I visited a rental firm that leases serving robots to restaurants. It wants one that carries dishes from the kitchen to the tables, with an upright advertising display of at least 21 inches and a touch screen of at least 10 inches. The touch screen must turn 25° to either side and tilt 20° up towards a guest. Plan for 2,000 a year.

- **Load:** 10 kg on each of four levels, 40 kg in all. The levels lie between 250 and 1,050 mm above the floor. Each takes the house tray, 400 × 280 mm, with 160 mm free above it. Staff lean on shelf edges with 100 N.
- **Size:** at most 540 wide, 620 deep and 1,550 mm high, for aisles of 600 mm. At most 65 kg, for the van.
- **Driving:** at least 0.9 m/s on the flat, ramps of 5° fully laden, door strips 5 mm high. It must see chair and table legs ahead and to the sides.
- **Power:** 6 hours of service on a charge, rated power 110 W. The firm keeps its charging docks. They give 29.4 V and 5 A to two contacts at the robot's rear, 91 and 109 mm above the floor, and send an infrared beam 165 mm up.
- **Safety:** an emergency stop to ISO 13850 within reach of a standing waiter, with the order left on the screen. A 40 N shove on the touch screen must not topple the robot. It must not run away on a ramp if power fails.
- **Hard use:** units go from site to site, are wheeled by hand when off, get drinks spilled on them and are wiped wet, at 5 to 35 °C. The firm's workshop changes covers, screens and batteries with hand tools. Guests must not reach the battery.

We have our own assembly, machining and welding, and regular suppliers for castings, plastics, rubber, sheet metal, profiles, gears, springs, wiring, circuit boards and surface treatment.

The designer's answer:

**What the brief comes to**

I allow 58 kg for the robot, so 98 kg laden. On a 5° ramp that takes 961 N × sin 5° = 84 N, plus about 19 N of rolling drag: 103 N. The other hard cases are 100 N on a shelf's far edge and a shove at screen height, about 1.29 m up.

**Standing, driving and stopping**

1. **The body stands on four castors, and two sprung drive wheels sit near the middle.** The axle is 40 mm ahead of centre, so with its screen facing ahead the robot turns in a circle of about 620 mm. Drive wheels on the rear castor line would swing the front through about 950 mm. Drive wheels bolted rigidly to the plate would hang in the air when the castors stand on a door strip. Each wheel therefore rides on a 12 mm steel trailing arm, 95 mm long, with 8 mm of travel each way. The spring gives 3.2 N/mm × 32 mm = 102 N, and wheel and arm add about 23 N, so 125 N presses each wheel down.

2. **Hub motors drive directly.** The ramp needs 103 N / 2 × 53 mm = 2.7 N m a wheel, against 3 N m rated and 8 peak. At 180 rpm a 106 mm wheel runs 1.0 m/s.

3. **A resistor brakes the wheels when the drive is off.** A friction brake has no room beside the motor, since only 4 mm lies between wheel and arm. A relay puts 0.33 ohm across the dead driver, and the turning motors feed it. Drag is estimated at 240 N at 1 m/s, or less where the tyres slip first, since they press down with only 250 N. A release switch at the rear opens this circuit for wheeling by hand.

4. **The heavy parts lie low.** The chassis plate is 8 mm steel and the deck 6 mm steel. The battery stands through the plate, from 33 to 183 mm above the floor.

**Seeing legs, carrying trays**

5. **The lidar looks out of a slot 150 to 180 mm high.** On top of the robot it would scan over tables and chairs. Four 16 mm posts carry the deck through the closed core behind the slot, which leaves 240° open. Four stereo cameras cover the front and sides.

6. **Two front uprights carry the shelves and both screens, and a short rear post helps the two lower shelves.** The top shelf cantilevers on two arms, so its rear stays open. If all three did so, the cowl over the arms, 81 mm deep, would leave 126 mm beside the column on the lowest shelf, where there is now 207. With 100 N on the top shelf's rear edge and 10 kg on its middle, the uprights share 43 N m + 98 N × 224 mm = 65 N m, besides the shelf's own weight. That is about 19 MPa at the bolt holes of the 40 × 20 mm section. The top shelf's upper and lower bolts lie 69 mm apart in height, so each of the two upper ones is pulled with about 470 N.

**A screen that people push**

7. **The touch screen turns on a hollow post and nods on a pin through it.** Both axes use a 23-tooth pinion on a 52-tooth gear, a ratio of 2.26.
   - Turning: the head's 0.012 kg m² reaches 105°/s in 0.1 s with about 0.22 N m, and the drive gives 1.0. The slip clutch limits the gear to 0.9 × 2.26 = 2.0 N m, or 78 N on a tooth. By Lewis that is 78 N / (6 mm × 1 mm × 0.41) = 32 MPa at its root, and acetal yields at about 65 MPa.
   - Nodding: 1.3 kg at about 50 mm needs 0.64 N m, and the drive gives 1.4. Its worm holds the head without power. The clutch slips at about 2.9 N m, which is 15 N at the head's top edge but 55 N at the lower edge. This gear is steel, because it always carries the head's weight.
   - A steel pin in a notch stops the turning, and a screw in a slot stops the nodding, so the gear teeth take no more than the clutches let through.

8. **The 23.8-inch display lies on foam tape in its own frame.** The frame is screwed on from behind, where the chest overhangs the column, so a broken display comes off without opening the body.

**Power, stop and spills**

9. **Seven lithium cells in series suit the dock's 29.4 V.** With eight dense cells of 3.35 Ah abreast, the pack holds 25.9 V × 26.8 Ah = 694 Wh. At an estimated mean of 75 W, 86% of it lasts 8.0 hours.

10. **The stop button faces the shelves, 1,210 mm up.** It cuts the neck motors and brakes the wheels at once, and relays remove drive power 2 s later. The computers stay on.

11. **The computers, the power board and the base controller lie under a gasketed hatch below the bottom level's pad.** Most cables rise between and beside the front uprights. Head cables are laid into the post's 10 mm bore through a slot in its side, so their plugs stay on.

**Making 2,000 a year**

- Covers, liners and shelf trays: ABS, injection moulded. The volume carries moulds, and bosses, ribs and speaker seats come with the shot. Walls are 2 to 3 mm, with draft along one opening direction.
- Light covers: moulded polycarbonate. Pads: moulded silicone.
- Plates, arms and brackets: laser-cut, and folded where needed, which needs no press tools. Steel parts are zinc-plated.
- Uprights and clevises: sawn from aluminium extrusions, then drilled in jigs.
- Neck housing, post, pins and spacers: turned. Nod gear and pinions: hobbed from 42CrMo4.
- Bought: motors, castors, shock absorbers, battery, displays, computers, sensors, bearings and screws.

**Assembly and service**

1. Fit castors, arms, wheels and shock absorbers to the chassis plate, then the wheel driver, lidar, dock block and battery.
2. Build the deck with uprights and slot liners, and bolt it to the posts.
3. Fit boards, computers, light rings, tub and hatch.
4. Add the neck, hood and head, then the liners and the shelves.
5. Close shells, skirts and rims. Fit the chest last, and lay in the pads.

The battery leaves downward after its leads are unplugged under the hatch and four screws are taken out below. A new front shell means taking the chest off first.

**Check against the brief**

- Size: met, about 486 × 558 × 1,400 mm with the screen facing ahead. With the screen turned fully aside and tipped down, its corner makes the robot about 617 mm deep. That is why the drive stops at 25° and the notch at 26°: at 30° the depth would be 624 mm, 4 mm too much. The smaller angle saves 165 mm × (sin 30° − sin 26°) = 10 mm, less 3 mm at the face. Aisle of 600 mm: met driving straight, with 57 mm a side. The robot cannot turn round within it and must back out of a dead end; whether that will do has to be asked of the firm.
- Mass: met as drawn, 58 kg of the 65 allowed; brakes, handle and rear sensors may add 7 kg at most.
- Levels: met, 283 to 950 mm high. The house tray fits on each; on the lowest it overhangs the pad by 15 mm a side. Free height: met over the tray, at least 180 mm. On the second shelf, the cowl leaves as little as 148 mm within 56 mm of the column edge.
- Payload and leaning: uprights and shelf bolts are lightly loaded, with 19 MPa where 6063-T6 yields at about 170, and 470 N where an M5 bolt of class 8.8 takes about 8 kN; the complete shelves are to be tested.
- Speed: met, 1.0 m/s.
- Ramp: peak torque met, 2.7 of 8 N m a wheel. The rated 3 N m leaves under a tenth over an estimated drag, so the motors' heat on long ramps is to be tested. The wheels need a grip of 0.41, or 0.52 with the springs fully extended, so greasy floors are to be tested.
- Door strips: missed from a standstill when laden. The front castors carry about 390 N and need about 290 N of push, while the wheels press down with only 250 N. Strips must be taken rolling, which is to be tested. Larger castors would raise the whole chassis. Springs that press the wheels down with about 400 N would cut the push to 300 N × 0.75 = 225 N, a grip of 0.56. But nose-down on a 5° ramp they would lift the empty robot's rear castors, even before it brakes: its weight holds them down with about 569 N × 134 mm = 76 N m, of which the slope takes 20 N m and the wheels 400 N × 142 mm = 57 N m. Spring force, axle position and castors have to be worked out together.
- Seeing legs: to be tested ahead and to the sides. Behind, missed: the rear is blind to the lidar. The robot backs into its dock, so the rear needs distance sensors that stop it; their kind, places and cables have to be worked out. They would bar the dock too, so it must creep the last few centimetres without them.
- Running time and rated power: to be tested. The estimates are 8.0 hours and 75 W. Two brakes, held off at about 10 W each for the 60% of the time that the robot drives, will make it 87 W and 6.9 hours. For that the battery must hold about 87 W × 6 h / 0.86 = 610 Wh, and a tenth more for the guesses, 670 Wh. Hence the dense cells, since no larger case fits: cells of 2.6 Ah would hold 539 Wh, which lasts 5.3 hours with the brakes.
- Dock: met for voltage, contact heights and beam height.
- Screens: met, 23.8 and 11.6 inches, 25° each way and 25° up.
- Shove: to be tested. Sideways, with the castors swung inward, I estimate 65 N m / 1.29 m = 50 N at the screen's middle, and 46 N at its top edge. The robot rocks about 2° on its springs before that. For this the rear castors stand as wide as the front ones, with skirt and rim bulged over them. 33 mm further in, they would leave 59 N m, or 42 N at the top edge, which is too near 40 N for something that can fall on a guest. Beside the centre of gravity the tipping edge lies about 14 mm further out, also nearer to the drive wheel that props that side with 130 N: 59 N m + (569 N − 130 N) × 14 mm = 65 N m. Forward is worse: a push from behind the screen lifts the rear castors at 569 N × 134 mm − 250 N × 142 mm = 41 N m, or 29 N at the top edge. Whether the robot settles again once the drive wheels hang free has to be worked out; if not, the front castors must stand further forward.
- Power failure on a ramp: missed. By estimate the resistor slows the robot to about 84 / 240 = 0.35 m/s, but nothing stops it. It must be parked on the level. Each drive wheel needs a spring-applied brake of at least 1.5 × 84 N / 2 × 53 mm = 3.3 N m, let off only while a handle at pushing height is held. It must sit inside a wider motor, which can use the 20 mm between wheel and skirt; its fit and current have to be worked out.
- Wheeling by hand when off: to be tested, with the release switch pressed and the brakes held off.
- Emergency stop: reach met, 1,210 mm up, where ISO 13850 asks for 600 to 1,700 mm. The order stays on the screen. The yellow background that the standard wants behind the red button isn't in the model yet: collar and liner are dark, so a yellow ring must be added. Conformity is to be tested.
- Spills and temperature: to be tested.
- Changing parts with hand tools: met for covers, which are screwed, except skirts and rims. These and the battery are screwed from below, so their change is missed until the workshop has a stand that raises the robot and holds it fast: how that gets under a rim only 24 mm up and grips 58 kg has to be worked out. The touch screen is bonded to its bezel and is changed with it; the large display must be cut from its foam tape and from the fronts of the two button housings, which are glued to its glass, or changed with them and its frame.
- Battery out of guests' reach: met, it takes tools and a raised robot.

**Still missing from the model below**

- Holding up its release: brakes and their handle, rear sensors, a cure for door strips from a standstill, proof against a forward shove, the stop button's yellow ring, workshop stand.

design.py (build123d, millimetres) builds the pieces and their assembly, and ends with product, the parts list, where each made piece names the folder of its shop programs. Its other words: bodies: what moves as one, the first standing still; joins: how the copies of a body hold; joints: a tree, each at 0 in the pose drawn; stops: copies that meet at the end of a range; loops: pins that close a linkage; couples: gears, screws, belts and cables; rolls: how it runs on the floor; springs: their two ends; cables: drawn only; order: each copy with the way it comes from, and how far; show: about six seconds of the product at work; along: threaded on before the wire is fixed; carries: the load of its use; yearly: how many are made in a year; spec: the ratings, loads, sizes and flows of such a product; drives: what moves each axis; tools: tool points with their payload. Part 1 of 5:

FILE: design.py
import math
from functools import cache
from itertools import accumulate

from build123d import *


def both(points):
    """The points and their mirror images across x = 0."""
    return [(side * p[0], *p[1:]) for p in points for side in (1, -1)]


# Mouldings
WALL, THIN_WALL, RIB_TIP, LEDGE_SEAT = 3, 2.5, 1.3, 7
SEAM, GLUE_GAP, PRESS, DRAFT = 0.4, 0.1, 0.01, 1
SHUT_OFF = 3  # degrees, of a gap's sides where the mould's halves slide shut on each other
CORNER_R, THIN_CORNER_R, ROOT_R = WALL / 2, THIN_WALL / 2, WALL / 4  # inside corners between walls, and round the feet of wells
GATE_ROOM = 0.5  # for a gate's scar between two pieces
SLOT_PLAY = 1  # of the slots that take up a wide moulding's shrinkage against its carrier
EDGE_SLOPE = 0.01  # of the level seams, for draft
BOSS_D, PILOT_D = 6.6, 2.3  # for thread-forming screws ST2.9
WELL_D, WELL_FLOOR = 8, 2.5
CLEAR = {2.5: 2.9, 3: 3.4, 4: 4.5, 5: 5.5, 6: 6.6, 8: 8.4, 10: 10.5}
PITCH = {2.5: 0.45, 3: 0.5, 4: 0.7, 5: 0.8, 6: 1, 8: 1.25, 10: 1.5, 12: 1.75, 16: 1}
FAR = 600

# Body, as rows of height, half width, parting y, tip y and fullness
FRONT_ROWS = [(186, 243, 0, -278, 2.2), (300, 243, 0, -279, 2.2), (450, 240, 0, -277, 2.2), (700, 225, 0, -268, 2.2), (1140, 193, 0, -252, 2.2)]
REAR_ROWS = [(186, 243, 0, 261, 2.45), (290, 243, 0, 261, 2.45), (366, 238, 0, 260, 2.45), (487, 213, 0, 258, 2.45), (568, 200, 0, 256, 2.45), (670, 182, 0, 254, 2.45)]
CAP_ROWS = [(540, 204, 0, 257, 2.45), (568, 200, 0, 256, 2.45), (650, 186, 0, 254, 2.45), (680, 174, 0, 253, 2.45), (700, 140, 0, 251, 2.45), (712, 108, 0, 247, 2.45), (721, 80, 0, 238, 2.45), (725, 60, 0, 228, 2.45)]
FRONT_SKIRT_ROWS = [(24, 212, 0, -247, 2.6, 37), (45, 219, 0, -256, 2.55, 39), (70, 227, 0, -266, 2.45, 35), (92, 234, 0, -274, 2.35, 26), (112, 239, 0, -280, 2.27, 10), (130, 241, 0, -284, 2.2, 0), (146, 242, 0, -284, 2.2, 0)]
REAR_SKIRT_ROWS = [(24, 212, 0, 226, 2.6, 20), (45, 219, 0, 232, 2.6, 20), (92, 234, 0, 247, 2.5, 8), (130, 241, 0, 258, 2.45, 0), (146, 242, 0, 260, 2.45, 0)]
BULGE_AT, BULGE_IN, BULGE_OUT = 57, 17, 24  # degrees round the skirts, over the castors
RIM_BOTTOM, RIM_TOP, ARCH_TOP, ARCH_R, ARCH_BLEND = 24, 45, 63, 72, 25
RIM_OPEN, RIM_WELL_D, RIM_HOLE_D = 112, 10, 4.8  # the holes are ISO 273 coarse for M4

# Edge of the white shells round the bay, as y and z
FRONT_SEAM_Y, REAR_SEAM_Y, FRONT_FACE_Y, REAR_FACE_Y, TUB_TOP = -218, 224, -205, 216, 363
TUB_ROWS = [(-215, TUB_TOP, -203, TUB_TOP), (-205, 321, -195, 324), (-185, 290, -179, 297), (-150, 270, -148, 284), (-110, 264, -110, 283), (0, 261, 0, 283),
            (110, 264, 110, 283), (153, 270, 152, 283), (188, 286, 183, 296), (214, 323, 204, 326), (222, TUB_TOP, 213, TUB_TOP)]
COLLAR_EDGE = [(-218, 1030), (-221, 1063), (-226, 1096), (-237, 1120), (-250, 1133), (-262, 1138)]
CAP_EDGE = [(REAR_SEAM_Y, 560), (229, 595), (241, 629), (255, 660), (262, 668)]
CAP_LOWER_LAND = [(0, 655.5), (25, 654), (48, 647.5), (68, 634.5), (85, 618.5), (100, 599), (111, 577)]  # x and z; the cap's edges end in lands
CAP_SIDE_LAND = [(115, 570), (111.3, 600), (104.5, 650), (100.3, 670), (97.5, 682)]
LINER_N, LINER_GATE_Z, LINER_GATE_D = 6, 872, 5  # the column liner's gate lies on a pip behind it
TUB_SEAM_Z, TUB_SEAM = 315, (0.5, 2)  # deep and wide; moulded in as a line
BEVEL_W, BEVEL_DEEP, BEVEL_FADE, FRONT_BEVEL_TOP, REAR_BEVEL_TOP = 12, 1.2, 100, 1000, 540  # a bevel runs along this edge, and fades out toward its ends
OVERHANG_ROWS = [(1000, 118, -218, -204, 6), (1030, 116, -216, -200, 6), (1060, 115, -208, -191, 6), (1082, 114, -199, -181, 6), (1111, 112, -180, -159, 5.5), (1129, 110, -161, -137, 5),
                 (1159, 104, -121, -93, 4.5), (1182, 97, -90, -53, 3.8), (1192, 93, -77, -30, 3.2), (1201, 89, -67, -21, 3), (1222, 79, -52, -20, 3), (1236, 68, -44, -22, 3)]
HOOD_TIPS = [(1030, -256, 1.9), (1096, -253, 2.3), (1133, -249, 2.5), (1147, -241, 2.1), (1162, -212, 2), (1177, -188, 2.1), (1206, -155, 2.7), (1236, -133, 3)]
HOOD_BOTTOM, HOOD_TOP, NECK_BEAD = 1032, 1236, (50, 2.5)  # the bead round the neck: across and high
PAD_SEAT, BAY_PAD, BAY_FLOOR = 2, (185, 146, 4), 281
HATCH, HATCH_T, HATCH_OPENING, GASKET_W, GASKET_T, GASKET_GAP = (304, 280, 44), 3, (260, 248, 10), 4, 3, 2  # over the boards, under the bay's pad
HATCH_LEDGE = BAY_FLOOR - HATCH_T - GASKET_GAP
WING_RIB, WING_GAP = (80, 175), 0.5  # from and to which y a rib locates each shell on the deck's edge
SEAM_TONGUE_ZS, SEAM_TONGUE_X, SEAM_TONGUE_L = (247, 254), 234, 8  # each shell reaches behind the other
SEAL_T, SEAL_GAP = 1.5, 1  # foam between the tub and the liners

# Lidar slot and light rings
WAIST_Z, SLOT_R, LIP_R, SLOT_END = 165, 15, 24, 84
CHIN_Y = -240
CHIN_EDGE = [(CHIN_Y, -LIP_R - EDGE_SLOPE * (CHIN_Y + SLOT_END)), (-262, -29), (-290, -37)]  # below the slot's middle
CHIN_LAND = [(0, -282.4), (50, -279.2), (75, -273.3), (103, -260.9), (131, -239.8), (144, -235)]  # the chin's edge ends in a land
FRONT_WALL = [(30, -194), (196, -102), (222, -56)]
REAR_WALL = [(45, -202), (110, -184), (165, -140), (200, -88), (224, -56)]
FRONT_SLOT_FIXINGS, REAR_SLOT_FIXINGS = [(0, -178), (160, -100), (-160, -100)], [(0, -186), (160, -118), (-160, -118)]
SLOT_KINDS = {"floor": (FRONT_WALL, [(-42, 242, 0, -284.5, 2.2), (2, 241.2, 0, -283.7, 2.2)], [(-41, 258, 0, -290, 2.5), (-14, 239.5, 0, -261, 2.3)]),
              "ceiling": (FRONT_WALL, None, [(-27, 243.1, 0, -278.1, 2.2), (-21, 243, 0, -278, 2.2), (-14, 240, 0, -270, 2.2)]),
              "rear": (REAR_WALL, None, [(-27, 242.6, 0, -260.6, 2.45), (-21, 242.5, 0, -260.5, 2.45), (-14, 239.5, 0, -253, 2.45)])}  # back wall, edge and lip
SLOT_GATE_X, SLOT_GATE_IN, SLOT_RELIEF_D = 20, 12, 10  # each half has a pocket for the gate scar of the other
CABLE_NOTCH = (6, 9)  # for the dock receiver's cable: wide and deep
SLOT_OPENINGS = [(18, -166), (182, -72)], [(35, -174), (100, -156), (140, -118), (190, -66)]
RING_A, RING_B, RING_BAND, ARC_FROM, ARC_FLANGE = 83, 76, 13, 31, 5
DISC_ROWS = [(84, 259, 0, -232, 2.4), (112, 266, 0, -239, 2.35), (140, 271, 0, -242, 2.3), (190, 270, 0, -243, 2.3), (246, 270, 0, -243, 2.3)]
CHIN_CAMERA_Y, CAMERA_NOSE = -269, (46, 10)

# Shelves
SHELF_A, SHELF_B, SHELF_N, SHELF_Y, SHELF_T = 243, 206.5, 3.4, 5.5, 15
SHELF_TOPS = (484, 706, 950)
LIGHT_FROM, LIGHT_END, LIGHT_H = -120, 150, 10.6  # from this y round the rear corner to this x
PAD_T, PAD_RIB, PAD_PITCH, PAD_ZIG, PAD_BORDER = 1.8, 0.7, 20, 46, 11
BELLY_ROWS = [(-215, 33), (-135, 32), (-85, 29), (-55, 25), (-30, 15), (0, 12), (170, 8), (215, 4)]  # y and depth under the top shelf
COWL_HALF, COWL_DEEP, COWL_NOSE, COWL_R = 80, 81, 14, 40
BLISTER_X, BLISTER_Y, BLISTER_DEEP, SIDE_CAMERA_X = 160, -112, 35, 186
TONGUE_W, TONGUE_PLAY, ARM_FOOT, LIGHT_CABLE_X, CAMERA_CABLE_Z = 16, 0.3, -74, 82, 927
LIGHT_PORT_D, CAMERA_PORT_D = 9, 20  # these pass the leads with their plugs on
REST_X, REST_H, REST_L = 28, 9, 10  # ribs on the liners, which bear a shelf until it is bolted

# Chest
CHEST_W, CHEST_H, CHEST_T, CHEST_END, CHEST_N, CHEST_LEAN = 360, 653, 28, 110, 3.6, 3
CHEST_Y, CHEST_Z, CHEST_BORDER, GLASS_T = -277.5, 764.5, 9, 2
CHEST_PANEL, CHEST_NOTCH = (315, 540, 11), (80, 6.5)
CHEST_GLASS_GAP, TAPE_T, TAPE_W, CHEST_LEDGE_T = 1, 0.8, 6, 2  # room and foam tape for the frame's expansion against the glass
PANEL_BAR, PANEL_BAR_YS, PANEL_SCREW_X, PANEL_RIB_X, PANEL_LAND = (338, 20, 3), (-195, 195), 100, 164, 30  # these hold the chest's display
CHEST_DRIVER, HEAD_DRIVER = (180, 90, 9, -60), (140, 60, 4, 25)  # the panels' driver boards, and how far up they lie
POD_W, POD_H, POD_T, POD_X, POD_Y, BUTTON_D = 53, 84, 60, 173.5, 144, 30
POD_GATE_X, POD_RELIEF_D = 9, 6
GRILLE_X, GRILLE_Z, GRILLE_PITCH, GRILLE_HOLE = 52, 1111, 4, 1.8

# Head and neck
HEAD_W, HEAD_H, HEAD_N, HEAD_BORDER, HEAD_PANEL = 330, 242, 3.1, 7, (270, 160, 5)
SHAKE_Y, NOD_Y, NOD_Z, NOD_POSE, POST_D = -222, -233, 1208, 20, 40
SHAKE_RANGE, NOD_RANGE = [-25, 25], [-5, 25]
HEAD_RISE, HEAD_FACE, BEZEL_T = 68, 51, 24  # from the nod axis
BEZEL_RELIEF_D, HEAD_BACK_RELIEF_D = 12, 7  # each rim has room for the gate scars of the other
HEAD_DOME = [(0, 0), (15, 5), (28, 15), (38, 34), (45, 63), (49, 96), (50, 112)]  # depth and inset
HUMP_W, HUMP_H, HUMP_Y, HUMP_BACK = 124, 84, 5, 41
STOP_Z, STOP_Y, STOP_SEAT_Y, STOP_COLLAR_D = 1210, -21, -28, 25

# Chassis
CHASSIS_Z, CHASSIS_T, DECK_Z, DECK_T = 70, 8, 198, 6
CHASSIS_TOP, DECK_TOP = CHASSIS_Z + CHASSIS_T, DECK_Z + DECK_T
WHEEL_D, WHEEL_W, WHEEL_X, WHEEL_Y = 106, 40, 180, -40
CASTOR_D, CASTOR_TRAIL, CASTOR_ROOM = 50, 18, 47
CASTORS = [(128, -200), (-128, -200), (128, 155), (-128, 155)]
UPRIGHT_W, UPRIGHT_T, UPRIGHT_X, LINER_PAD = 40, 20, 50, 3.5
FRONT_UPRIGHT_Y, REAR_UPRIGHT_Y = FRONT_FACE_Y - LINER_PAD - UPRIGHT_T / 2, REAR_FACE_Y + LINER_PAD + UPRIGHT_T / 2
CARRIER_T, CARRIER_DOWN, COVER_T = 8, 9, 2
SHELF_BOLTS = [top - CARRIER_DOWN for top in SHELF_TOPS]
ARM_BOLT_Z, BUSH_D, BUSH_FLANGE = 872, 9, 14
CHEST_BOLTS, FOOT_DRAFT, CRADLE_Z = (560, 1010), 4, 38
WASHERS = {3: (3.2, 7, 0.5), 4: (4.3, 9, 0.8), 5: (5.3, 10, 1)}  # ISO 7089: bore, outside and thickness
CHEST_SLEEVE, CONTACT_SLEEVE = (5.3, 7, WALL), (3.2, 5, WALL)  # these take the screws' clamp off the plastic
LIDAR_Y, LIDAR_D = -216, 40
DOCK_W, DOCK_H, DOCK_FRONT, DOCK_Y, DOCK_FOOT, GUSSET_X = 196, 44, 214, 250, 28, 30
DOCK_Z = CHASSIS_TOP + DOCK_H / 2

# Fixings of the mouldings, as x and z or x and y
FRONT_LINER_SCREWS = [(138, 420), (126, 610), (104, 830), (88, 990)]
DEEP_SCREWS, DEEP_WELL, CAP_SCREWS = [(58, 378), (58, 630)], 14, [(58, 668)]
REAR_LINER_SCREWS = [(106, 505), (100, 566), *DEEP_SCREWS]  # the first lies where a driver clears the shelf
TUB_SCREWS, TUB_SCREW_SEAT, TUB_PAD_Y, TUB_PAD = [(132, 342)], 210.3, 215.5, (12, 26)  # these tie the tub to the rear shell
FRONT_SKIRT_SCREWS, REAR_SKIRT_SCREWS = [(45, -238), (188, -128)], [(45, 208), (192, 80)]
FRONT_RIM_SCREWS, REAR_RIM_SCREWS = [(0, -215), (95, -142), (-95, -142)], [(0, 185), (175, 121), (-175, 121)]
TUB_POSTS = [(x, y) for x in (-140, 140) for y in (-90, 90)]
TRAY_SCREWS = [(x, y) for x in (-150, 150) for y in (-140, 140)]
COVER_SCREWS = [(x, y) for x in (-185, 185) for y in (-30, 90)]
CHEST_SCREW_X, CHEST_SCREW_YS = 168, (-225, -20, 235)
HEAD_SCREWS = [(x, HEAD_RISE + y) for x in (-146, 146) for y in (-35, 35)]
CRADLE_SCREWS = [(x, HEAD_RISE + y) for x in (-42, 42) for y in (-92, 92)]
HOOD_SCREWS, HOOD_SHELF_Z, CEILING_CAMERA_Y, CEILING_HOLE, DRIVER_WAY = [(-34, -88), (34, -88)], 1208, -88, 20.5, 8
HOOD_SLOT, HOOD_RESTS, HOOD_COLLAR_PLAY, HOOD_COLLAR_WALL = 3, both([(31, -54)]), 0.2, 1.6  # the bearing housing centres the hood
STOP_SCREWS = both([(22, STOP_Z + 10)])  # these tie the overhang to the stop button's steel seat
DISC_SCREWS, DISC_SEAT, DISC_BRACKET_T = both([(25, 25), (25, -48)]), 222, 3
CABLE_HOLE, CHEST_CABLE_Z = 20, 600
DISH_CAMERA_D, OVERHANG_CAMERA, SHELF_CAMERA_Y, CAMERA_BOSS = 16, (-52, 1178), -66, 29

# Suspension: the body stands on its four castors, and on each side a sprung trailing arm presses the drive wheel down with 125 N
AXLE_Z, PIVOT_Y, PIVOT_DROP, ARM_X, ARM_T, ARM_W, PIN_D = WHEEL_D / 2, -135, 25, 150, 12, 20, 8
PIVOT_Z, AXLE_PLAY = CHASSIS_Z - PIVOT_DROP, 0.3
NOSE_T, NOSE_R, NOSE_L = 11, 11, 20  # the arm is faced on both sides where it lies in the clevis
AXLE_D, AXLE_FLATS, AXLE_END, LUG_Z, SHOCK_LENGTH, SHOCK_STROKE = 12, 10, 16, 86, 100, 8
SHOULDER_D, SHOULDER_M, SHOULDER_THREAD, END_PLAY = 10, 8, 13.25, 0.4  # ISO 7379
SHOCK_X, SHOCK_TOP, TOWER_X, TOWER_T = ARM_X - ARM_T, LUG_Z + SHOCK_LENGTH, 119, 4
PIVOT_BUSH, BUSH_WALL, PIN_PLAY, ARM_RANGE = (PIN_D, 10, 5.5, 15), 1, 0.03, [-4.7, 4.95]
CLEVIS_GAP, CLEVIS_CHEEK, CLEVIS_W, CLEVIS_L, CLEVIS_T, LEAD_IN = NOSE_T + 2 * BUSH_WALL + END_PLAY, 5.8, 50, 32, 5, 1
SPRING_D, SPRING_WIRE, SPRING_LENGTH, SPRING_TOP = 25, 2.5, 68, 14
CLEVIS_HOLES = [(x, y) for x in (-19, 19) for y in (-9, 9)]
TOWER_HOLES = [(100, -16), (100, 16)]

# What stands on the chassis plate and on the deck
DECK_HALF = 205
CHASSIS_OUTLINE = [(60, -244), (140, -230), (178, -190), (178, -134), (200, -134), (200, -98), (124, -98), (124, 28), (200, 28), (200, 86), (183, 86), (183, 134), (150, 178), (100, 205), (64, DOCK_FRONT)]
DECK_OUTLINE = [(75, -245), (150, -205), (DECK_HALF, -120), (DECK_HALF, 120), (150, 205), (50, 245)]
POSTS, POST_BAR = both([(102, -104), (130, 113)]), 16
BATTERY, BATTERY_Y, TRAY_Z, SHEET_T = (210, 80, 150), 64, 31, 2
TRAY_HALF, TRAY_FROM, TRAY_TO, BATTERY_TOP = BATTERY[0] / 2 + 9.5, -10, BATTERY_Y + BATTERY[1] / 2 + 4, TRAY_Z + SHEET_T + BATTERY[2]
TRAY_WALL_YS, TRAY_LIP_TOP, TRAY_LIP_HALVES = (24, 100), CHASSIS_Z - 4, (80, 109)  # the motors' leads pass beside the front lip
TRAY_HOLES = both([(TRAY_HALF + 13, y) for y in (40, 70)])
BATTERY_PLAY, TRIM_T, TRIM_LIP, FOAM_PAD, FOAM_GAP, FOAM_X = 0.2, 3.3, 4, (40, 25, 5), 3.5, 75
BATTERY_OPENING = (BATTERY[0] + 2 * (BATTERY_PLAY + TRIM_T), BATTERY[1] + 2 * (BATTERY_PLAY + TRIM_T), 6)
STRAP_Y, STRAP_HALF = 86, BATTERY_OPENING[0] / 2 + TRIM_LIP + 1
STRAP_HOLES = both([(STRAP_HALF + 14, STRAP_Y)])
DRIVER, DRIVER_FLANGE, DRIVER_Y = (126, 92, 31), (150, 76), -52
DRIVER_HOLES = both([(DRIVER[0] / 2 + 6, DRIVER_Y + y) for y in (-30, 30)])
LIDAR_SEAT, LIDAR_BODY = 112, (60, 60, 33)
LIDAR_HOLES, LIDAR_FEET = [(x, LIDAR_Y + y) for x in (-18, 18) for y in (-18, 18)], both([(49, LIDAR_Y + y) for y in (-6, 16)])
CAMERA_BODY, CAMERA_H, CAMERA_SLANT, CAMERA_HOLES, CAMERA_OFF, CHEST_CAMERA_Y = (56, 20, 12), 31.5, 43, (-18, 18), 5, -321
DOCK_HOLES, CONTACT, CONTACT_ZS, CONTACT_SCREW_X = both([(23, DOCK_FRONT - LEDGE_SEAT)]), (64, 11), (-9, 9), 22
DOCK_UNIT_XS = 53, -53, 81  # power switch, charge socket and the brake's release switch
FOOT_T, FOOT_DECK_HOLES, FOOT_BOLTS = 4, both([(11, 42)]), (245, 275)
COMPUTER, COMPUTER_FLANGE, COMPUTERS = (112, 86, 32), (54, 108), both([(68, -48)])
COMPUTER_HOLES = [(x, y) for x in (-22, 22) for y in (-49, 49)]
DECK_PORTS, PORT_D, TUB_POST_TOP = [(0, -130), (0, 146)], 28, DECK_TOP + 65
BATTERY_PORT, BATTERY_PORT_D = (4, 38), 24  # the pack's own leads rise through it, and are unplugged under the hatch
DISC_FEET = both([(192, -22), (192, 22)])
BOARD_T, BOARD_RISE, BOARD_INSET, BOARD_CORNER, RING_CORNER = 1.6, 8, 5, 3, 24
POWER_BOARD, POWER_AT, BASE_BOARD, BASE_AT, NECK_BOARD, RING_BOARD = (120, 90), (-68, 81), (100, 80), (66, 76), (64, 50), (108, 136)
STOP_BOARD, STOP_BOARD_AT, STOP_BOARD_RISE = (170, 76), (0, DRIVER_Y), 50
SHELF_ARM_T, SHELF_ARM_SCREWS = 10, (-178, -70)
END_THREAD, SHELF_THREAD, STUD, CONTACT_T, PANEL_HOLE, STOP_TRAVEL, SOCKET_Z, SOCKET_PITCH = 18, 15, 6, 3, 16.2, 4, 14, 15
PANEL_BODY_L, RELEASE_L = 26, 36
SPEAKER_D, SPEAKER_T, SPEAKER_Y = 28, 5, -235
RECEIVER, RECEIVER_Y, SLOT_STANDOFF = (44, 23), 215, DECK_Z - WAIST_Z - WALL
ANTENNA, ANTENNA_FEED, ANTENNA_X, ANTENNA_Z = (12, 45, 0.5), (4, 6, 2.5), 55, 585  # behind the post liner, clear of the upright and of the shelves' carriers

# Neck drives
NECK_Z, NECK_T, STRUT_FROM, STRUT_SLOPE, STRUT_W = 1108, 3, -174, 58, 90
NECK_TOP, STRUT_TO = NECK_Z + NECK_T, STRUT_FROM + (HOOD_SHELF_Z - NECK_Z - NECK_T) / math.tan(math.radians(STRUT_SLOPE))
NECK_HALF, HOOD_SHELF_TO, PRONG_X, TENON_W, TENON_L, TENON_PLAY = 72, CEILING_CAMERA_Y + 17, 31, 8, 2.5, 0.3
STOP_SEAT, STOP_SEAT_RISE = (80, 27), 2.5  # its middle lies so far over the button's
NECK_GUSSET_X, NECK_GUSSET_FROM, NECK_GUSSET_L, NECK_GUSSET_TOE, NECK_TENON_Y = 38, -226, 105, 6, -202
MODULE, GEAR_TEETH, PINION_TEETH, GEAR_W, BACKLASH = 1, 52, 23, 6, 0.15
GEAR_CENTRES = MODULE * (GEAR_TEETH + PINION_TEETH) / 2
SHAKE_MOTOR_ANGLE, NOD_MOTOR_ANGLE, SHAFT_D, SHAFT_FLAT, SHAFT_L = 55, 16, 6, 5.5, 18.5
PINION_HUB, SET_SCREW_L, NOD_HUB_D, RING_SHOULDER = (14, 7), 4, 46, 11
SHAKE_BEARING, NOD_BEARING, BEARING_GAP = (25, 37, 7), (8, 16, 5), 8  # 6805 and F688
HOUSING_D, HOUSING_FLANGE, HOUSING_BOLTS, HOUSING_LIP = 42, (52, 7), 45.5, 2
SHAKE_GEAR_Z, POST_BORE, POST_TOP, POST_FLATS, POST_FLAT_FROM, JOURNAL_FLAT = 1100, 10, NOD_Z + 11, 22, NOD_Z - 24, 11.5
BEARINGS_TOP = NECK_TOP + 2 * SHAKE_BEARING[2] + BEARING_GAP
CRADLE_T, CRADLE_R, CRADLE_HALF, CRADLE_LEGS = 3, 4, 29, (-13, 85)
NOD_FLANGE, NOD_PLAY = (18, 1.1), 0.8  # the F688's flange, across and thick; the play takes up what the cradle's two bends stray
NOD_RING_X, NOD_SPRING_D, NOD_SPRING_WIRE = CRADLE_HALF - NOD_FLANGE[1], 12.5, 1.1  # the spring holds spacer and gear against the inner rings with 25 N
NOD_GEAR_X, NOD_STOP_R, NOD_STOP_SLOT = 20.5, 19, 7.4
NOD_GEAR_SCREWS = [(NOD_STOP_R, 0), (0, -NOD_STOP_R)]  # the first one's head is the nod's stop
POST_SLOT = 6  # takes the head's leads in from the side
STOP_PIN, CROWN_H = (5, 14), 6  # a steel pin in the post swings in a notch of the housing's crown, and is the shake's stop
HOUSING_TOP, STOP_PIN_Z = BEARINGS_TOP + HOUSING_LIP + CROWN_H, BEARINGS_TOP + HOUSING_LIP + 3.5
SHAKE_MOTOR_AT = Vector(0, SHAKE_Y, NECK_TOP) + Vector(GEAR_CENTRES, 0, 0).rotate(Axis.Z, SHAKE_MOTOR_ANGLE)
NOD_MOTOR_AT = Vector(CRADLE_HALF + CRADLE_T, 0, 0) + Vector(0, GEAR_CENTRES, 0).rotate(Axis.X, NOD_MOTOR_ANGLE)
WORM_BOX, WORM_HOLES, PLANET_BOLTS = (46, 32, 25), [(x, y) for x in (-8, 25) for y in (-9, 9)], 17

# Plugs on the boards, and the cables' ways
POWER_PLUGS = {"battery": (48, 22), "drive": (48, -19), "dock": (22, 38), "socket": (6, 38), "switch": (-10, 38), "base": (6, -39), "navigation": (-18, -39), "interface": (-44, -39), "stop": (27, -39)}
BASE_PLUGS = {**{f"light {k}": (9 * k - 43, -34) for k in range(1, 7)}, "button 1": (33, -34), "button 2": (22, -34), "power": (-44, -17), "wheels": (-44, 3), "computer": (-44, 16),
              "receiver": (-30, 34), "battery": (-17, 34), "ring 1": (20, 34), "ring 2": (10, 34), "neck": (44, -12), "stop board": (44, 12)}
STOP_PLUGS = {"supply": (42, -24), "driver": (-58, -24), "control": (78, -6), "quick stop": (62, -31), "release": (-74, 8)}
NECK_SOCKET = (-58, -197)  # the head's motor lead plugs in here, under the neck bracket
NECK_PLUGS, RING_PLUG = {"trunk": (-26, 0), "nod": (-10, -20), "shake": (26, 0)}, (0, 62)
COAX_D, COAX_X, COAX_Y, COAX_Z = 1.8, 38, 226, 263  # the antennas' leads pass over the loom, and rise between the rear upright and the liner's wells
PLUG_H, PLUG_L, LOOM_Z, MOTOR_HOLE, MOTOR_PORT_D, NECK_HOLE, SMALL_PORT_D = 5, 20, 252, (95, 2), 22, (-26, -192), 16

# Shaft circlip DIN 471, 25 x 1.2
EXTERNAL_CIRCLIP_T = 1.2  # ring thickness
EXTERNAL_CIRCLIP_LUG = 4.4  # height of the lugs, across the ring
EXTERNAL_CIRCLIP_B = 3  # ring's width opposite the gap
EXTERNAL_CIRCLIP_HOLE = 2  # plier holes
EXTERNAL_CIRCLIP_WIDE = 4  # width of a lug, along the ring
EXTERNAL_CIRCLIP_GROOVE = 23.9  # groove diameter
EXTERNAL_CIRCLIP_GAP = 4.2  # gap between the lugs, fitted

X, Y, Z = Vector(1, 0, 0), Vector(0, 1, 0), Vector(0, 0, 1)
BASE = (Align.CENTER, Align.CENTER, Align.MIN)
HANG = (Align.CENTER, Align.CENTER, Align.MAX)
CHEST_PLACE = Location((0, CHEST_Y, CHEST_Z), (90 - CHEST_LEAN, 0, 0))
HEAD_PLACE = Location((0, NOD_Y, NOD_Z), (90 - NOD_POSE, 0, 0))


def blend(rows, at):
    """The row whose first number is at, on curves through the rows that never overshoot them."""
    rates = [[(v - u) / (b[0] - a[0]) for u, v in zip(a, b)] for a, b in zip(rows, rows[1:])]
    slopes = [rates[0], *([2 * p * q / (p + q) if p * q > 0 else 0 for p, q in zip(a, b)] for a, b in zip(rates, rates[1:])), rates[-1]]
    k = max([0] + [i for i in range(len(rates)) if rows[i][0] <= at])
    h = rows[k + 1][0] - rows[k][0]
    t = (at - rows[k][0]) / h
    return [(1 + 2 * t) * (1 - t) ** 2 * a + t * (1 - t) ** 2 * h * p + t * t * (3 - 2 * t) * b + t * t * (t - 1) * h * q
            for a, b, p, q in zip(rows[k], rows[k + 1], slopes[k], slopes[k + 1])]


def even(rows, count):
    """So many rows at even steps along the curve through the given ones."""
    run = [0, *accumulate(math.dist(a[:4], b[:4]) for a, b in zip(rows, rows[1:]))]
    table = [(s, *row) for s, row in zip(run, rows)]
    return [blend(table, run[-1] * k / (count - 1))[1:] for k in range(count)]


def half_width(rows, z, y):
    """How far the body of these rows reaches sideways at y and z."""
    _, w, _, tip, n = blend(rows, z)[:5]
    return w * (1 - abs(y / tip) ** n) ** (1 / n) - math.tan(math.radians(DRAFT)) * abs(y) * (1 - abs(y / tip) ** n) ** (1 / n)


def arch(w, h, n, lean=0, bulge=None):
    """Half a squarish oval from (w, 0) over (0, h) to (-w, 0); its sides lean in by lean degrees."""
    spans, slope, points = 24 if bulge is None else 64, math.tan(math.radians(lean)), []
    for k in range(spans + 1):
        c, s = math.cos(k * math.pi / spans), abs(math.sin(k * math.pi / spans))
        r = (abs(c) ** n + s ** n) ** (-1 / n)
        point = Vector((w - slope * abs(h) * r * s) * r * c, h * r * s)
        if bulge:
            off = math.degrees(math.atan2(abs(point.Y), abs(point.X))) - BULGE_AT
            point += point.normalized() * bulge * max(0, 1 - abs(off / (BULGE_IN if off > 0 else BULGE_OUT)) ** 2.5) ** 2
        points.append(point)
    for k in range(spans // 2, 4, -1) if bulge else ():  # no hollow beside the bulge, which would hold it in the mould
        x = max(points[k - 1].X, points[k].X + 1.6 * slope * abs(points[k].Y - points[k - 1].Y))
        points[k - 1].X, points[-k].X = x, -x
    ways = [Vector(-slope * abs(h), way * h) * (math.pi / spans) for way in (1, -1)]
    return Edge.make_spline(points, ways, parameters=list(range(spans + 1)), scale=False)


def bow(w, h, n, bulge=None):
    """An arch with draft, closed by its chord."""
    return Wire([arch(w, h, n, DRAFT, bulge), Edge.make_line((-w, 0), (w, 0))])


def oval(w, h, n, straight=0, at=(0, 0, 0)):
    """A squarish oval of half sizes w and h, with straight sides of that half length."""
    ends = [Pos(0, way * straight) * arch(w, way * (h - straight), n) for way in (1, -1)]
    sides = [Edge.make_line((x, -straight), (x, straight)) for x in (-w, w) if straight]
    return Pos(*at) * Wire(ends + sides)


def hull(rows, wall=0, count=14, ends=(-1, 1), ruled=False):
    """Half a body through level sections; with wall, the room inside it. ends shift the room's bottom and top."""
    rows = [list(row) for row in rows] if ruled else even(rows, count)
    sections = []
    for k, (z, w, mid, tip, n, *bulge) in enumerate(rows):
        low, high, way = rows[max(k - 1, 0)], rows[min(k + 1, len(rows) - 1)], math.copysign(1, tip - mid)
        if wall:
            w -= wall * math.hypot(1, min(abs(high[1] - low[1]) / (high[0] - low[0]), 4))
            tip -= way * wall * math.hypot(1, min(abs(high[3] - low[3]) / (high[0] - low[0]), 4))
            mid -= way
            z += ends[0] * (k == 0) + ends[1] * (k == len(rows) - 1)
        sections.append(Pos(0, mid, z) * bow(w, tip - mid, n, *bulge))
    return Solid.make_loft(sections, ruled)


def dome(w, h, n, profile, wall=0, straight=0, at=(0, 0, 0), way=1, count=9, spread=1):
    """A cap on an oval, through (depth, inset) pairs from its rim to its flat top; with wall, the room inside it."""
    rows, rings = even(profile, count), []
    for k, (depth, inset) in enumerate(rows):
        low, high = rows[max(k - 1, 0)], rows[min(k + 1, count - 1)]
        slope = math.pi / 2 if k == count - 1 else math.atan2(high[1] - low[1], high[0] - low[0])
        depth = -1 if wall and k == 0 else depth - wall * math.sin(slope)
        side = wall * math.cos(slope)
        rings.append(oval(w - inset * spread - side, h - inset - side, n, straight, (at[0], at[1], at[2] + way * depth)))
    return Solid.make_loft(rings)


def edge_round(depth, radius):
    """The profile of a drafted side that ends in a rounded edge."""
    lean = math.tan(math.radians(2 * DRAFT))
    bend = [(depth - radius + radius * math.sin(a), lean * (depth - radius + radius * math.sin(a)) + radius * (1 - math.cos(a))) for a in map(math.radians, range(0, 81, 16))]
    return [(0, 0), *(p for p in bend[:-1] if p[0] > 0), (depth, bend[-1][1])]


def slab(w, h, n, z0, z1, draft=DRAFT, straight=0, at=(0, 0)):
    """An oval block that narrows from z0 to z1 by the draft."""
    less = abs(z1 - z0) * math.tan(math.radians(draft))
    return Solid.make_loft([oval(w, h, n, straight, (*at, z0)), oval(w - less, h - less, n, straight, (*at, z1))], True)


def across(*runs, half=FAR):
    """A side outline drawn right across the robot: each run of (y, z) is a line or a curve, and lines join the runs."""
    runs = [[Vector(-half, y, z) for y, z in run] for run in runs]
    edges = []
    for run, following in zip(runs, runs[1:] + runs[:1]):
        if len(run) > 1:
            edges.append(Edge.make_spline(run) if len(run) > 2 else Edge.make_line(*run))
        if (run[-1] - following[0]).length > 1e-6:
            edges.append(Edge.make_line(run[-1], following[0]))
    return Solid.extrude(Face(Wire(edges)), X * 2 * half)


def block(x0, x1, y0, y1, z0, z1):
    return Solid.make_box(abs(x1 - x0), abs(y1 - y0), abs(z1 - z0), Plane((min(x0, x1), min(y0, y1), min(z0, z1))))


def peg(at, way, d, length, draft=0):
    """A round rod from a point along a way, which widens by the draft."""
    plane, more = Plane(Vector(at), z_dir=way), length * math.tan(math.radians(draft))
    return Solid.make_cone(d / 2, d / 2 + more, length, plane) if draft else Solid.make_cylinder(d / 2, length, plane)


def boss(at, way, length=60):
    """A cored screw boss from its face to the wall that it stands on."""
    return peg(at, way, BOSS_D, length, DRAFT / 2).cut(peg(Vector(at) - way, way, PILOT_D, length + 2, -DRAFT / 2))


def well(seat, way, d=WELL_D, draft=DRAFT):
    """The recess over the head of a screw that points along way."""
    return peg(seat, -way, d, 70, draft)


def well_wall(seat, way, d=WELL_D, floor=WELL_FLOOR, draft=DRAFT):
    return peg(Vector(seat) + way * floor, -way, d + 2 * WELL_FLOOR - 1, 70, draft)


def screw_hole(seat, way, size=3, floor=WELL_FLOOR):
    return peg(Vector(seat) - way, way, CLEAR[size], floor + 2)


def screw_slots(spots, z, way, depth, sunk=False, size=3):
    """Slots for screws that bear at z and point along way; they run toward the middle of their pattern, and so keep the piece centred."""
    middle = sum(map(Vector, spots), Vector()) / len(spots)
    with BuildPart() as slots:
        for spot in map(Vector, spots):
            mouth = Plane(spot + Z * z - way, spot - middle, way)
            with BuildSketch(mouth):
                SlotCenterToCenter(SLOT_PLAY, CLEAR[size])
            extrude(amount=depth + 2)
            if sunk:
                with BuildSketch(mouth):
                    SlotCenterToCenter(SLOT_PLAY, 2.24 * size + 2)
                extrude(amount=0.62 * size + 1, taper=45)
    return slots.part


def gate_relief(at, way, d):
    """A shallow pocket that goes in along way, for the gate scar of the piece that lies against it."""
    return peg(Vector(at) + way * GATE_ROOM, -way, d, 2 * GATE_ROOM, 45)


def creases(shape, hollow=True):
    """The edges at which two faces meet at an angle: those in hollows, or those that stand out."""
    normals = {}
    for face in shape.faces():
        for edge in face.edges():
            normals.setdefault(edge, []).append(face.normal_at(edge @ 0.5))
    return ShapeList(edge for edge, (a, *b) in normals.items() if b and a.get_angle(b[0]) > 30 and (a.cross(b[0]).dot(edge % 0.5) < 0) == hollow)


def at_level(edges, z):
    return [edge for edge in edges if all(abs((edge @ k).Z - z) < 0.01 for k in (0, 0.5, 1))]


def notch(x, y, width, depth, floor, mouth):
    """A drafted gap in a rim, from its floor to its mouth along z."""
    more = 2 * abs(mouth - floor) * math.tan(math.radians(SHUT_OFF))
    return Solid.make_loft([Pos(x, y, z) * Wire.make_rect(w, depth) for z, w in ((floor, width), (mouth, width + more))], True)


def one(shape):
    """The largest solid of a boolean's result."""
    return max(Compound(shape).solids() if isinstance(shape, list) else shape.solids(), key=lambda solid: solid.volume)


def whole(shape):
    return Compound(shape) if isinstance(shape, list) else shape


# Body shells

def bay_edge(side):
    """The white shell's edge from the middle of the bay's side up to the top of the tub."""
    points = [row[:2] for row in even(TUB_ROWS, 41)]
    return [p for p in points[::side] if p[0] * side > 8]


def bevel_depth(z, side):
    return BEVEL_DEEP * min(1, ((FRONT_BEVEL_TOP if side < 0 else REAR_BEVEL_TOP) - z) / BEVEL_FADE)


def flank_slope(rows, z, y):
    """How much longer a way across the shell's wall is along x than square to it."""
    return math.hypot(1, half_width(rows, z, y + 0.5) - half_width(rows, z, y - 0.5))


def edge_width(z, y):
    """How far the white shells' bevelled edge reaches sideways; tub and liners lie flush with it."""
    rows = FRONT_ROWS if y < 0 else REAR_ROWS
    return half_width(rows, z, y) - max(0, bevel_depth(z, y)) * flank_slope(rows, z, y)


def bevels(side):
    """What the bevel takes off a white shell's two flanks."""
    rows, seam, top = (FRONT_ROWS, FRONT_SEAM_Y, FRONT_BEVEL_TOP) if side < 0 else (REAR_ROWS, REAR_SEAM_Y, REAR_BEVEL_TOP)
    path = [Vector(0, *spot) for spot in even([(-side * 6, TUB_ROWS[5][1]), *bay_edge(side), (seam, TUB_TOP + 60), (seam, top + BEVEL_FADE / 3)], 48 if side < 0 else 26)]
    sections = []
    for before, spot, after in zip(path[:1] + path, path, path[1:] + path[-1:]):
        slope = flank_slope(rows, spot.Z, spot.Y)
        inward = (after - before).normalized().cross(X * side) * BEVEL_W / slope
        edge, ridge = (point + X * half_width(rows, point.Z, point.Y) for point in (spot, spot + inward))
        edge, ridge = edge - X * slope * bevel_depth(spot.Z, side), ridge + X * slope * (BEVEL_DEEP - bevel_depth(spot.Z, side))
        ends = [edge + (ridge - edge) * share for share in (-0.3, 1.4)]
        sections.append(Wire.make_polygon([*ends, *[end + X * 10 * slope for end in ends[::-1]]]))
    cut = Solid.make_loft(sections)
    return [cut, cut.mirror(Plane.YZ)]


def ring_cut(grow=SEAM):
    """The room that the light rings take in shells and skirts."""
    return Solid.extrude(Face(Wire.make_ellipse(RING_A + grow, RING_B + grow, Plane((-FAR, 0, WAIST_Z), Y, X))), X * 2 * FAR)


def lip(y):
    """How far the seams of the lidar slot lie from its middle."""
    return LIP_R - EDGE_SLOPE * (abs(y) - SLOT_END)


def shell_outline(side):
    """All that a white shell may fill, seen from the side."""
    start, seam = side * SEAM / 2, FRONT_SEAM_Y if side < 0 else REAR_SEAM_Y
    low = [(y, WAIST_Z + lip(y) + SEAM) for y in (side * FAR, start)]
    bay = [(y + y / abs(seam) * SEAM / 2, z - SEAM / 2) for y, z in [(start, TUB_ROWS[5][1]), *bay_edge(side)]]
    rise = [bay[-1], ((bay[-1][0] + 3 * seam) / 4, TUB_TOP + 25), (seam, TUB_TOP + 60)]
    top = COLLAR_EDGE if side < 0 else CAP_EDGE
    outline = across(low, bay, rise, top, [(low[0][0], top[-1][1] + FAR * math.tan(math.radians(SHUT_OFF)))])
    return one(outline.moved(Pos(0, side * SEAM / 2, 0)).cut(ring_cut()))


def chest_pocket(grow=0):
    """The flat in the column's front in which the chest lies."""
    w, h = CHEST_W / 2 - 1.5 + grow, CHEST_H / 2 - 1.5 + grow
    with BuildPart() as pocket:
        add(slab(w, h, CHEST_N, -CHEST_T - SEAM - grow, 0, -4 * CHEST_LEAN, CHEST_H / 2 - CHEST_END))
        fillet(pocket.faces().sort_by(Axis.Z)[0].edges(), CORNER_R + grow)
    return CHEST_PLACE * pocket.part


@cache
def front_body(wall=0):
    return one(hull(FRONT_ROWS, wall).cut(chest_pocket(wall), *([] if wall else bevels(-1))))


def liner_seat(x, z, side):
    """Where the head of a screw bears in a liner."""
    depth = DEEP_WELL if (abs(x), z) in DEEP_SCREWS else WELL_FLOOR
    return Vector(x, (FRONT_FACE_Y if side < 0 else REAR_FACE_Y) + side * depth, z)


def boss_faces(side, screws):
    """Where a shell's bosses meet the liner or the tub."""
    return [Vector(x, TUB_PAD_Y, z) if z < TUB_TOP else liner_seat(x, z, side) + Y * side * WELL_FLOOR for x, z in both(screws)]


def with_bosses(outline, side, screws):
    """A shell's outline, and the room of the bosses that stand out of it."""
    return one(outline.fuse(*[peg(face - Y * side, Y * side, BOSS_D + 2, 23) for face in boss_faces(side, screws)]))


def wing_ribs(side):
    """The ribs that meet the deck's edge when a shell's side is knocked."""
    sections = []
    for y in WING_RIB:
        more = (y - WING_RIB[0]) * math.tan(math.radians(DRAFT / 2))
        sections.append(Wire.make_rect(60 + 2 * more, RIB_TIP + 2 * more, Plane((DECK_HALF + WING_GAP + 30, side * y, DECK_Z + DECK_T / 2), X, Y)))
    rib = Solid.make_loft(sections, True)
    return [rib, rib.mirror(Plane.YZ)]


def seam_ribs(side, tip, root, outer, thick):
    """A level rib on each wing, with draft from y = tip to y = root."""
    sections = []
    for y in (tip, root):
        more = (y - tip) * math.tan(math.radians(DRAFT / 2))
        inner = SEAM_TONGUE_X - (thick - RIB_TIP)
        sections.append(Wire.make_rect(outer - inner + 2 * more, thick + 2 * more, Plane(((outer + inner) / 2, side * y, SEAM_TONGUE_ZS[side > 0]), X, Y)))
    rib = Solid.make_loft(sections, True)
    return [rib, rib.mirror(Plane.YZ)]


def tongue_roots(side):
    return seam_ribs(side, -2, 75, 260, RIB_TIP + 0.4)


def seam_tongues(side):
    """The tongues that lie behind the other shell's wall, and keep the side seams flush."""
    return seam_ribs(side, -SEAM_TONGUE_L, 2, FRONT_ROWS[0][1] - WALL - SEAM, RIB_TIP)


def front_shell_room():
    with BuildPart() as room:
        add(front_body(WALL))
        fillet(creases(room.part, False).filter_by_position(Axis.Z, TUB_TOP, GRILLE_Z).filter_by_position(Axis.X, -1, 1), CORNER_R)
        add(wing_ribs(-1) + tongue_roots(-1), mode=Mode.SUBTRACT)
        add([boss(face, -Y) for face in boss_faces(-1, FRONT_LINER_SCREWS)], mode=Mode.SUBTRACT)
        for x in (GRILLE_X, -GRILLE_X):  # speaker seats
            seat = Vector(x, SPEAKER_Y, GRILLE_Z)
            add(peg(seat, -Y, SPEAKER_D + 1, 20, DRAFT).cut(peg(seat + Y, -Y, SPEAKER_D - 3, 22)), mode=Mode.SUBTRACT)
    return room.part


def front_shell_holes():
    with BuildPart() as holes:
        with BuildSketch(Plane.XZ.offset(-SPEAKER_Y - 1)):  # speaker grilles
            with Locations((GRILLE_X, GRILLE_Z), (-GRILLE_X, GRILLE_Z)):
                with Locations(*grille_holes()):
                    Circle(GRILLE_HOLE / 2)
        extrude(amount=30)
        with BuildSketch(Plane.XZ.offset(-FRONT_SEAM_Y + 4)):  # for the chest's feet
            with Locations(*both([(UPRIGHT_X, z) for z in CHEST_BOLTS])):
                Circle(12)
        extrude(amount=60)
    return holes.part


def front_shell_moulding():
    with BuildPart() as shell:
        add(front_body())
        add(front_shell_room(), mode=Mode.SUBTRACT)
        add(with_bosses(shell_outline(-1), -1, FRONT_LINER_SCREWS), mode=Mode.INTERSECT)
        add(seam_tongues(-1))
        add(front_shell_holes(), mode=Mode.SUBTRACT)
    return shell.part


def make_front_shell():
    with BuildPart() as shell:
        add(front_shell_moulding())
        add(peg((0, FRONT_SEAM_Y, CHEST_CABLE_Z), -Y, CABLE_HOLE, 80), mode=Mode.SUBTRACT)
    return shell.part


def grille_holes():
    spots = [((i + j % 2 / 2) * GRILLE_PITCH, j * GRILLE_PITCH * math.sqrt(3) / 2) for i in range(-6, 7) for j in range(-3, 4)]
    return [(x, z) for x, z in spots if math.hypot(x, z) < 11 or 16.5 < math.hypot(x, z) and math.hypot(x / 21, z / 11) < 1]


def make_rear_shell():
    with BuildPart() as room:
        add(hull(REAR_ROWS, WALL))
        add(wing_ribs(1) + tongue_roots(1), mode=Mode.SUBTRACT)
        add([boss(face, Y) for face in boss_faces(1, REAR_LINER_SCREWS + TUB_SCREWS)], mode=Mode.SUBTRACT)
    with BuildPart() as shell:
        add(hull(REAR_ROWS))
        add(bevels(1), mode=Mode.SUBTRACT)
        add(room.part, mode=Mode.SUBTRACT)
        add(with_bosses(shell_outline(1), 1, REAR_LINER_SCREWS + TUB_SCREWS), mode=Mode.INTERSECT)
        add(seam_tongues(1))
    return shell.part


def cap_outline():
    edge = [(y - SEAM / 2, z + SEAM) for y, z in CAP_EDGE[1:]]
    return across([(REAR_SEAM_Y + SEAM, CAP_EDGE[0][1] + 18), (edge[0][0] - 2, CAP_EDGE[0][1] + 26), *edge], [(FAR, edge[-1][1]), (FAR, 800)], [(REAR_SEAM_Y + SEAM, 800)])


def cap_body(wall=0):
    rows = CAP_ROWS[:-2] + [(z - wall * (k + 1) / 2, w, *rest) for k, (z, w, *rest) in enumerate(CAP_ROWS[-2:])]
    return hull(rows, wall, 18, (-1, 0))


def cap_lands():
    """What comes off the cap's lower edge and its sides, where its wall would run out to nothing."""
    lean, lands = math.tan(math.radians(SHUT_OFF)), []
    lower = [(-x, z) for x, z in CAP_LOWER_LAND[:0:-1]] + CAP_LOWER_LAND
    for curve, away, way in ((lower, -Z, Y + Z * lean), (CAP_SIDE_LAND, X, Y - X * lean)):
        points = [Vector(x, REAR_SEAM_Y, z) for x, z in curve]
        if way.Z:
            points = [point - Z * lean * (blend([row[::-1] for row in CAP_EDGE], point.Z)[1] - REAR_SEAM_Y) for point in points]
        rim = Wire([Edge.make_spline(points), *Wire.make_polygon([points[-1], points[-1] + away * 20, points[0] + away * 20, points[0]], False).edges()])
        lands.append(Solid.extrude(Face(rim), way * 40))
    return [*lands, lands[1].mirror(Plane.YZ)]


def make_post_cap():
    with BuildPart() as room:
        add(cap_body(WALL))
        add([boss(face, Y) for face in boss_faces(1, CAP_SCREWS)], mode=Mode.SUBTRACT)
    with BuildPart() as cap:
        add(cap_body())
        add(room.part, mode=Mode.SUBTRACT)
        add(with_bosses(cap_outline(), 1, CAP_SCREWS), mode=Mode.INTERSECT)
        add(cap_lands(), mode=Mode.SUBTRACT)
    return cap.part


# Bay liners

def tub_body(wall=0):
    sections, rows = [], even(TUB_ROWS, 41)
    for k, (y, z, face_y, face_z) in enumerate(rows):
        up = Vector(0, face_y - y, face_z - z)
        w = edge_width(z, y)
        past = Z * (bool(wall) and k in (0, len(rows) - 1)) - up.normalized() * bool(wall)
        plane = Plane(Vector(0, y, z) + past, X, X.cross(up))
        sections.append(plane * bow(w - 1.3 * wall, up.length - wall + bool(wall), LINER_N))
    return Solid.make_loft(sections)

def tub_seam():
    """A fine step across the tub's rear wall, which runs out upward and so leaves the mould."""
    y, z, face_y, face_z = blend([(row[3], *row) for row in even(TUB_ROWS, 41) if row[0] > BAY_PAD[1]], TUB_SEAM_Z)[1:]
    up, (deep, long) = Vector(0, face_y - y, face_z - z), TUB_SEAM
    plane = Plane(Vector(0, y, z) - up.normalized() * 2, X, X.cross(up))
    keep = Solid.make_loft([Pos(0, 0, -at) * bow(edge_width(z, y) - deep + at * deep / long, up.length + 2 - deep + at * deep / long, LINER_N) for at in (-1, 2 * long + 1)], True)
    return plane * one(block(-FAR, FAR, 1, 30, 0, -2 * long).cut(keep))


def bay_recess(grow=0):
    w, h, n = BAY_PAD
    return slab(w + SEAM + grow, h + SEAM + grow, n, BAY_FLOOR - grow, BAY_FLOOR + 12, -10)


def countersunk(seat, way, size, depth, lead=1):
    """The hole for an ISO 10642 screw whose head lies flush at seat."""
    cone = Solid.make_cone(1.12 * size + lead, size / 2, 0.62 * size + lead, Plane(Vector(seat) - way * lead, z_dir=way))
    return one(cone.fuse(peg(Vector(seat) - way, way, CLEAR[size], depth + 2)))


def hatch_plan(size, grow=0):
    with BuildSketch() as plan:
        RectangleRounded(size[0] + 2 * grow, size[1] + 2 * grow, size[2] + grow)
    return plan.sketch


def hatch_pocket(size, grow, floor):
    """A drafted pocket from its floor up through the bay's."""
    with BuildPart() as pocket:
        extrude(Pos(0, 0, floor) * hatch_plan(size, grow), amount=BAY_FLOOR + 3 - floor, taper=-2 * DRAFT)
    return pocket.part


def make_hatch():
    with BuildPart() as hatch:
        extrude(hatch_plan(HATCH), amount=HATCH_T)
        add([countersunk((x, y, HATCH_T), -Z, 4, HATCH_T) for x, y in TUB_POSTS], mode=Mode.SUBTRACT)
    return hatch.part


def make_hatch_gasket():
    """It runs round the hatch's edge, outside the screws."""
    with BuildPart() as gasket:
        extrude(hatch_plan(HATCH, -1), amount=GASKET_T)
        extrude(hatch_plan(HATCH, -1 - GASKET_W), amount=GASKET_T, mode=Mode.SUBTRACT)
    return gasket.part


def make_liner_seal(side):
    """A foam strip on the tub's upper edge, on which a liner stands."""
    y, z, face_y, _ = TUB_ROWS[0 if side < 0 else -1]
    w, h = edge_width(z, y), abs(face_y - y)
    with BuildPart() as seal:
        extrude(Pos(0, y) * Face(bow(w - SEAM, -side * (h - SEAM), LINER_N)), amount=SEAL_T, dir=Z)
        extrude(Pos(0, y + side) * Face(bow(w - 1.3 * WALL, -side * (h - WALL + 1), LINER_N)), amount=SEAL_T, dir=Z, mode=Mode.SUBTRACT)
    return seal.part


def tub_pad(x, z):
    """The flat behind the tub's wall on which a boss of the rear shell bears."""
    (w, h), lean = TUB_PAD, math.tan(math.radians(DRAFT))
    return Solid.make_loft([Pos(x, TUB_PAD_Y - w / 2, z - w / 2 + up) * Wire.make_rect(w + 2 * up * lean, w) for up in (0, h)], True)


def tub_moulding():
    under = HATCH_LEDGE - WALL
    with BuildPart() as room:
        add(tub_body(WALL))
        add([tub_pad(x, z) for x, z in both(TUB_SCREWS)], mode=Mode.SUBTRACT)
        add([bay_recess(WALL), hatch_pocket(HATCH, WALL + SEAM, under)], mode=Mode.SUBTRACT)
    with BuildPart() as tub:
        add(tub_body())
        add(bay_recess(), mode=Mode.SUBTRACT)
        add(room.part, mode=Mode.SUBTRACT)
        add(tub_seam(), mode=Mode.SUBTRACT)
        add([peg((x, y, under + 1), -Z, 9, under + 1 - TUB_POST_TOP, -DRAFT) for x, y in TUB_POSTS])
        add([hatch_pocket(HATCH, SEAM, HATCH_LEDGE), hatch_pocket(HATCH_OPENING, 0, under - 1)], mode=Mode.SUBTRACT)
        add([peg((x, y, HATCH_LEDGE), Z, 9, GASKET_GAP, -DRAFT) for x, y in TUB_POSTS])  # these set the gasket's squeeze
        add([peg((x, y, TUB_POST_TOP), Z, CLEAR[4], BAY_FLOOR - TUB_POST_TOP, DRAFT / 2) for x, y in TUB_POSTS], mode=Mode.SUBTRACT)
    return tub.part


def tub_seats():
    return [Vector(x, TUB_SCREW_SEAT, z) for x, z in both(TUB_SCREWS)]


def make_tub():
    with BuildPart() as tub:
        add(tub_moulding())
        add([countersunk(seat, Y, 3, TUB_PAD_Y - TUB_SCREW_SEAT, 3) for seat in tub_seats()], mode=Mode.SUBTRACT)
    return tub.part


def liner_rows(side):
    """A liner's sections from the top of the tub upward: its edge lies on that of the white shell."""
    end, seam, face = (TUB_ROWS[0], FRONT_SEAM_Y, FRONT_FACE_Y) if side < 0 else (TUB_ROWS[-1], REAR_SEAM_Y, REAR_FACE_Y)
    rows = [(TUB_TOP + SEAL_GAP, edge_width(TUB_TOP, end[0]), end[0], end[2], LINER_N)]
    if side < 0:
        return rows + [(z, edge_width(z, seam), seam, face, LINER_N) for z in (TUB_TOP + 60, 560, 700, 850, 965)] + OVERHANG_ROWS
    rows += [(z, edge_width(z, seam), seam, face, LINER_N) for z in (TUB_TOP + 60, 490)]
    return rows + [(z, half_width(CAP_ROWS, z, seam), seam, face + max(0, z - 712) / 4, LINER_N) for z, *_ in CAP_ROWS[1:]]


def shelf_bolts(side):
    """x and z of the bolts that hold the shelves to the front or the rear uprights."""
    return both([(UPRIGHT_X, z) for z in (*SHELF_BOLTS, ARM_BOLT_Z)]) if side < 0 else [(0, z) for z in SHELF_BOLTS[:2]]


def liner_screws(side):
    return both(FRONT_LINER_SCREWS if side < 0 else REAR_LINER_SCREWS + CAP_SCREWS)


@cache
def liner_body(side, wall=0):
    rows = [(z, w, seam + 2 * side, *rest) for z, w, seam, *rest in liner_rows(side)]
    if side > 0:
        return hull(rows[:-2] + [(z - wall * (k + 1) / 2, *rest) for k, (z, *rest) in enumerate(rows[-2:])], wall, 30, (-1, 0))
    roof = Plane((0, rows[-1][2] - WALL, HOOD_TOP - wall), X, Z.rotate(Axis.X, -1.5 * DRAFT))
    return one(hull(rows, wall, 80, (-1, 0)).cut(roof * block(-FAR, FAR, -FAR, FAR, 0, FAR)))


def liner_outline(side):
    """All that a liner may fill, seen from the side."""
    rows = liner_rows(side)
    foot = [(y, z) for z, _, y, *_ in (blend(rows, z) for z in (TUB_TOP - 3, TUB_TOP + 20, TUB_TOP + 40, rows[1][0]))]
    head = [(y, z) for z, _, y, *_ in even(OVERHANG_ROWS, 24)] if side < 0 else [(REAR_SEAM_Y, rows[-1][0])]
    top, bottom = head[-1][1] + 60, TUB_TOP - 60
    return across([(foot[0][0], bottom)], foot, head, [(head[-1][0], top), (-side * FAR, top)], [(-side * FAR, bottom)])


def bush_hole(x, z, side):
    return peg((x, (FRONT_FACE_Y if side < 0 else REAR_FACE_Y) - side, z), Y * side, BUSH_D + 2 * GLUE_GAP, 6)


def shelf_rests(side):
    """The ribs under the rims of the two lower shelves."""
    face, ribs = FRONT_FACE_Y if side < 0 else REAR_FACE_Y, []
    for x, top in both([(REST_X, top - SHELF_T) for top in SHELF_TOPS[:2]]):
        ends = [(side * 2, REST_H, RIB_TIP + 0.4, 0), (-side * REST_L, REST_H / 3, RIB_TIP, 0.12)]  # y from the face, height, thickness and drop
        ribs.append(Solid.make_loft([Wire.make_rect(thick, high, Plane((x, face + y, top - drop - high / 2), X, Y)) for y, high, thick, drop in ends], True))
    return ribs


def stop_seats():
    return [Vector(x, STOP_SEAT_Y + WELL_FLOOR, z) for x, z in STOP_SCREWS]


def shallow_seats(side):
    return [liner_seat(x, z, side) for x, z in liner_screws(side) if (abs(x), z) not in DEEP_SCREWS] + stop_seats() * (side < 0)


def liner(side, bolts):
    way, face, seats = Y * side, FRONT_FACE_Y if side < 0 else REAR_FACE_Y, shallow_seats(side)
    with BuildPart() as room:
        add(liner_body(side, WALL))
        add([well_wall(seat, way) for seat in seats], mode=Mode.SUBTRACT)
        add([peg((x, face + side * LINER_PAD, z), -way, BUSH_FLANGE + 2, 5) for x, z in shelf_bolts(side)], mode=Mode.SUBTRACT)
    with BuildPart() as shell:
        add(liner_body(side))
        add(room.part, mode=Mode.SUBTRACT)
        add(liner_outline(side), mode=Mode.INTERSECT)
        add([well(seat, way) for seat in seats], mode=Mode.SUBTRACT)
        add([screw_hole(seat, way) for seat in seats], mode=Mode.SUBTRACT)
        add([bush_hole(x, z, side) for x, z in bolts], mode=Mode.SUBTRACT)
        add(shelf_rests(side))
    return shell.part


def overhang_camera_hole():
    return peg((0, OVERHANG_CAMERA[0], OVERHANG_CAMERA[1] - 10), Z, DISH_CAMERA_D, 26)
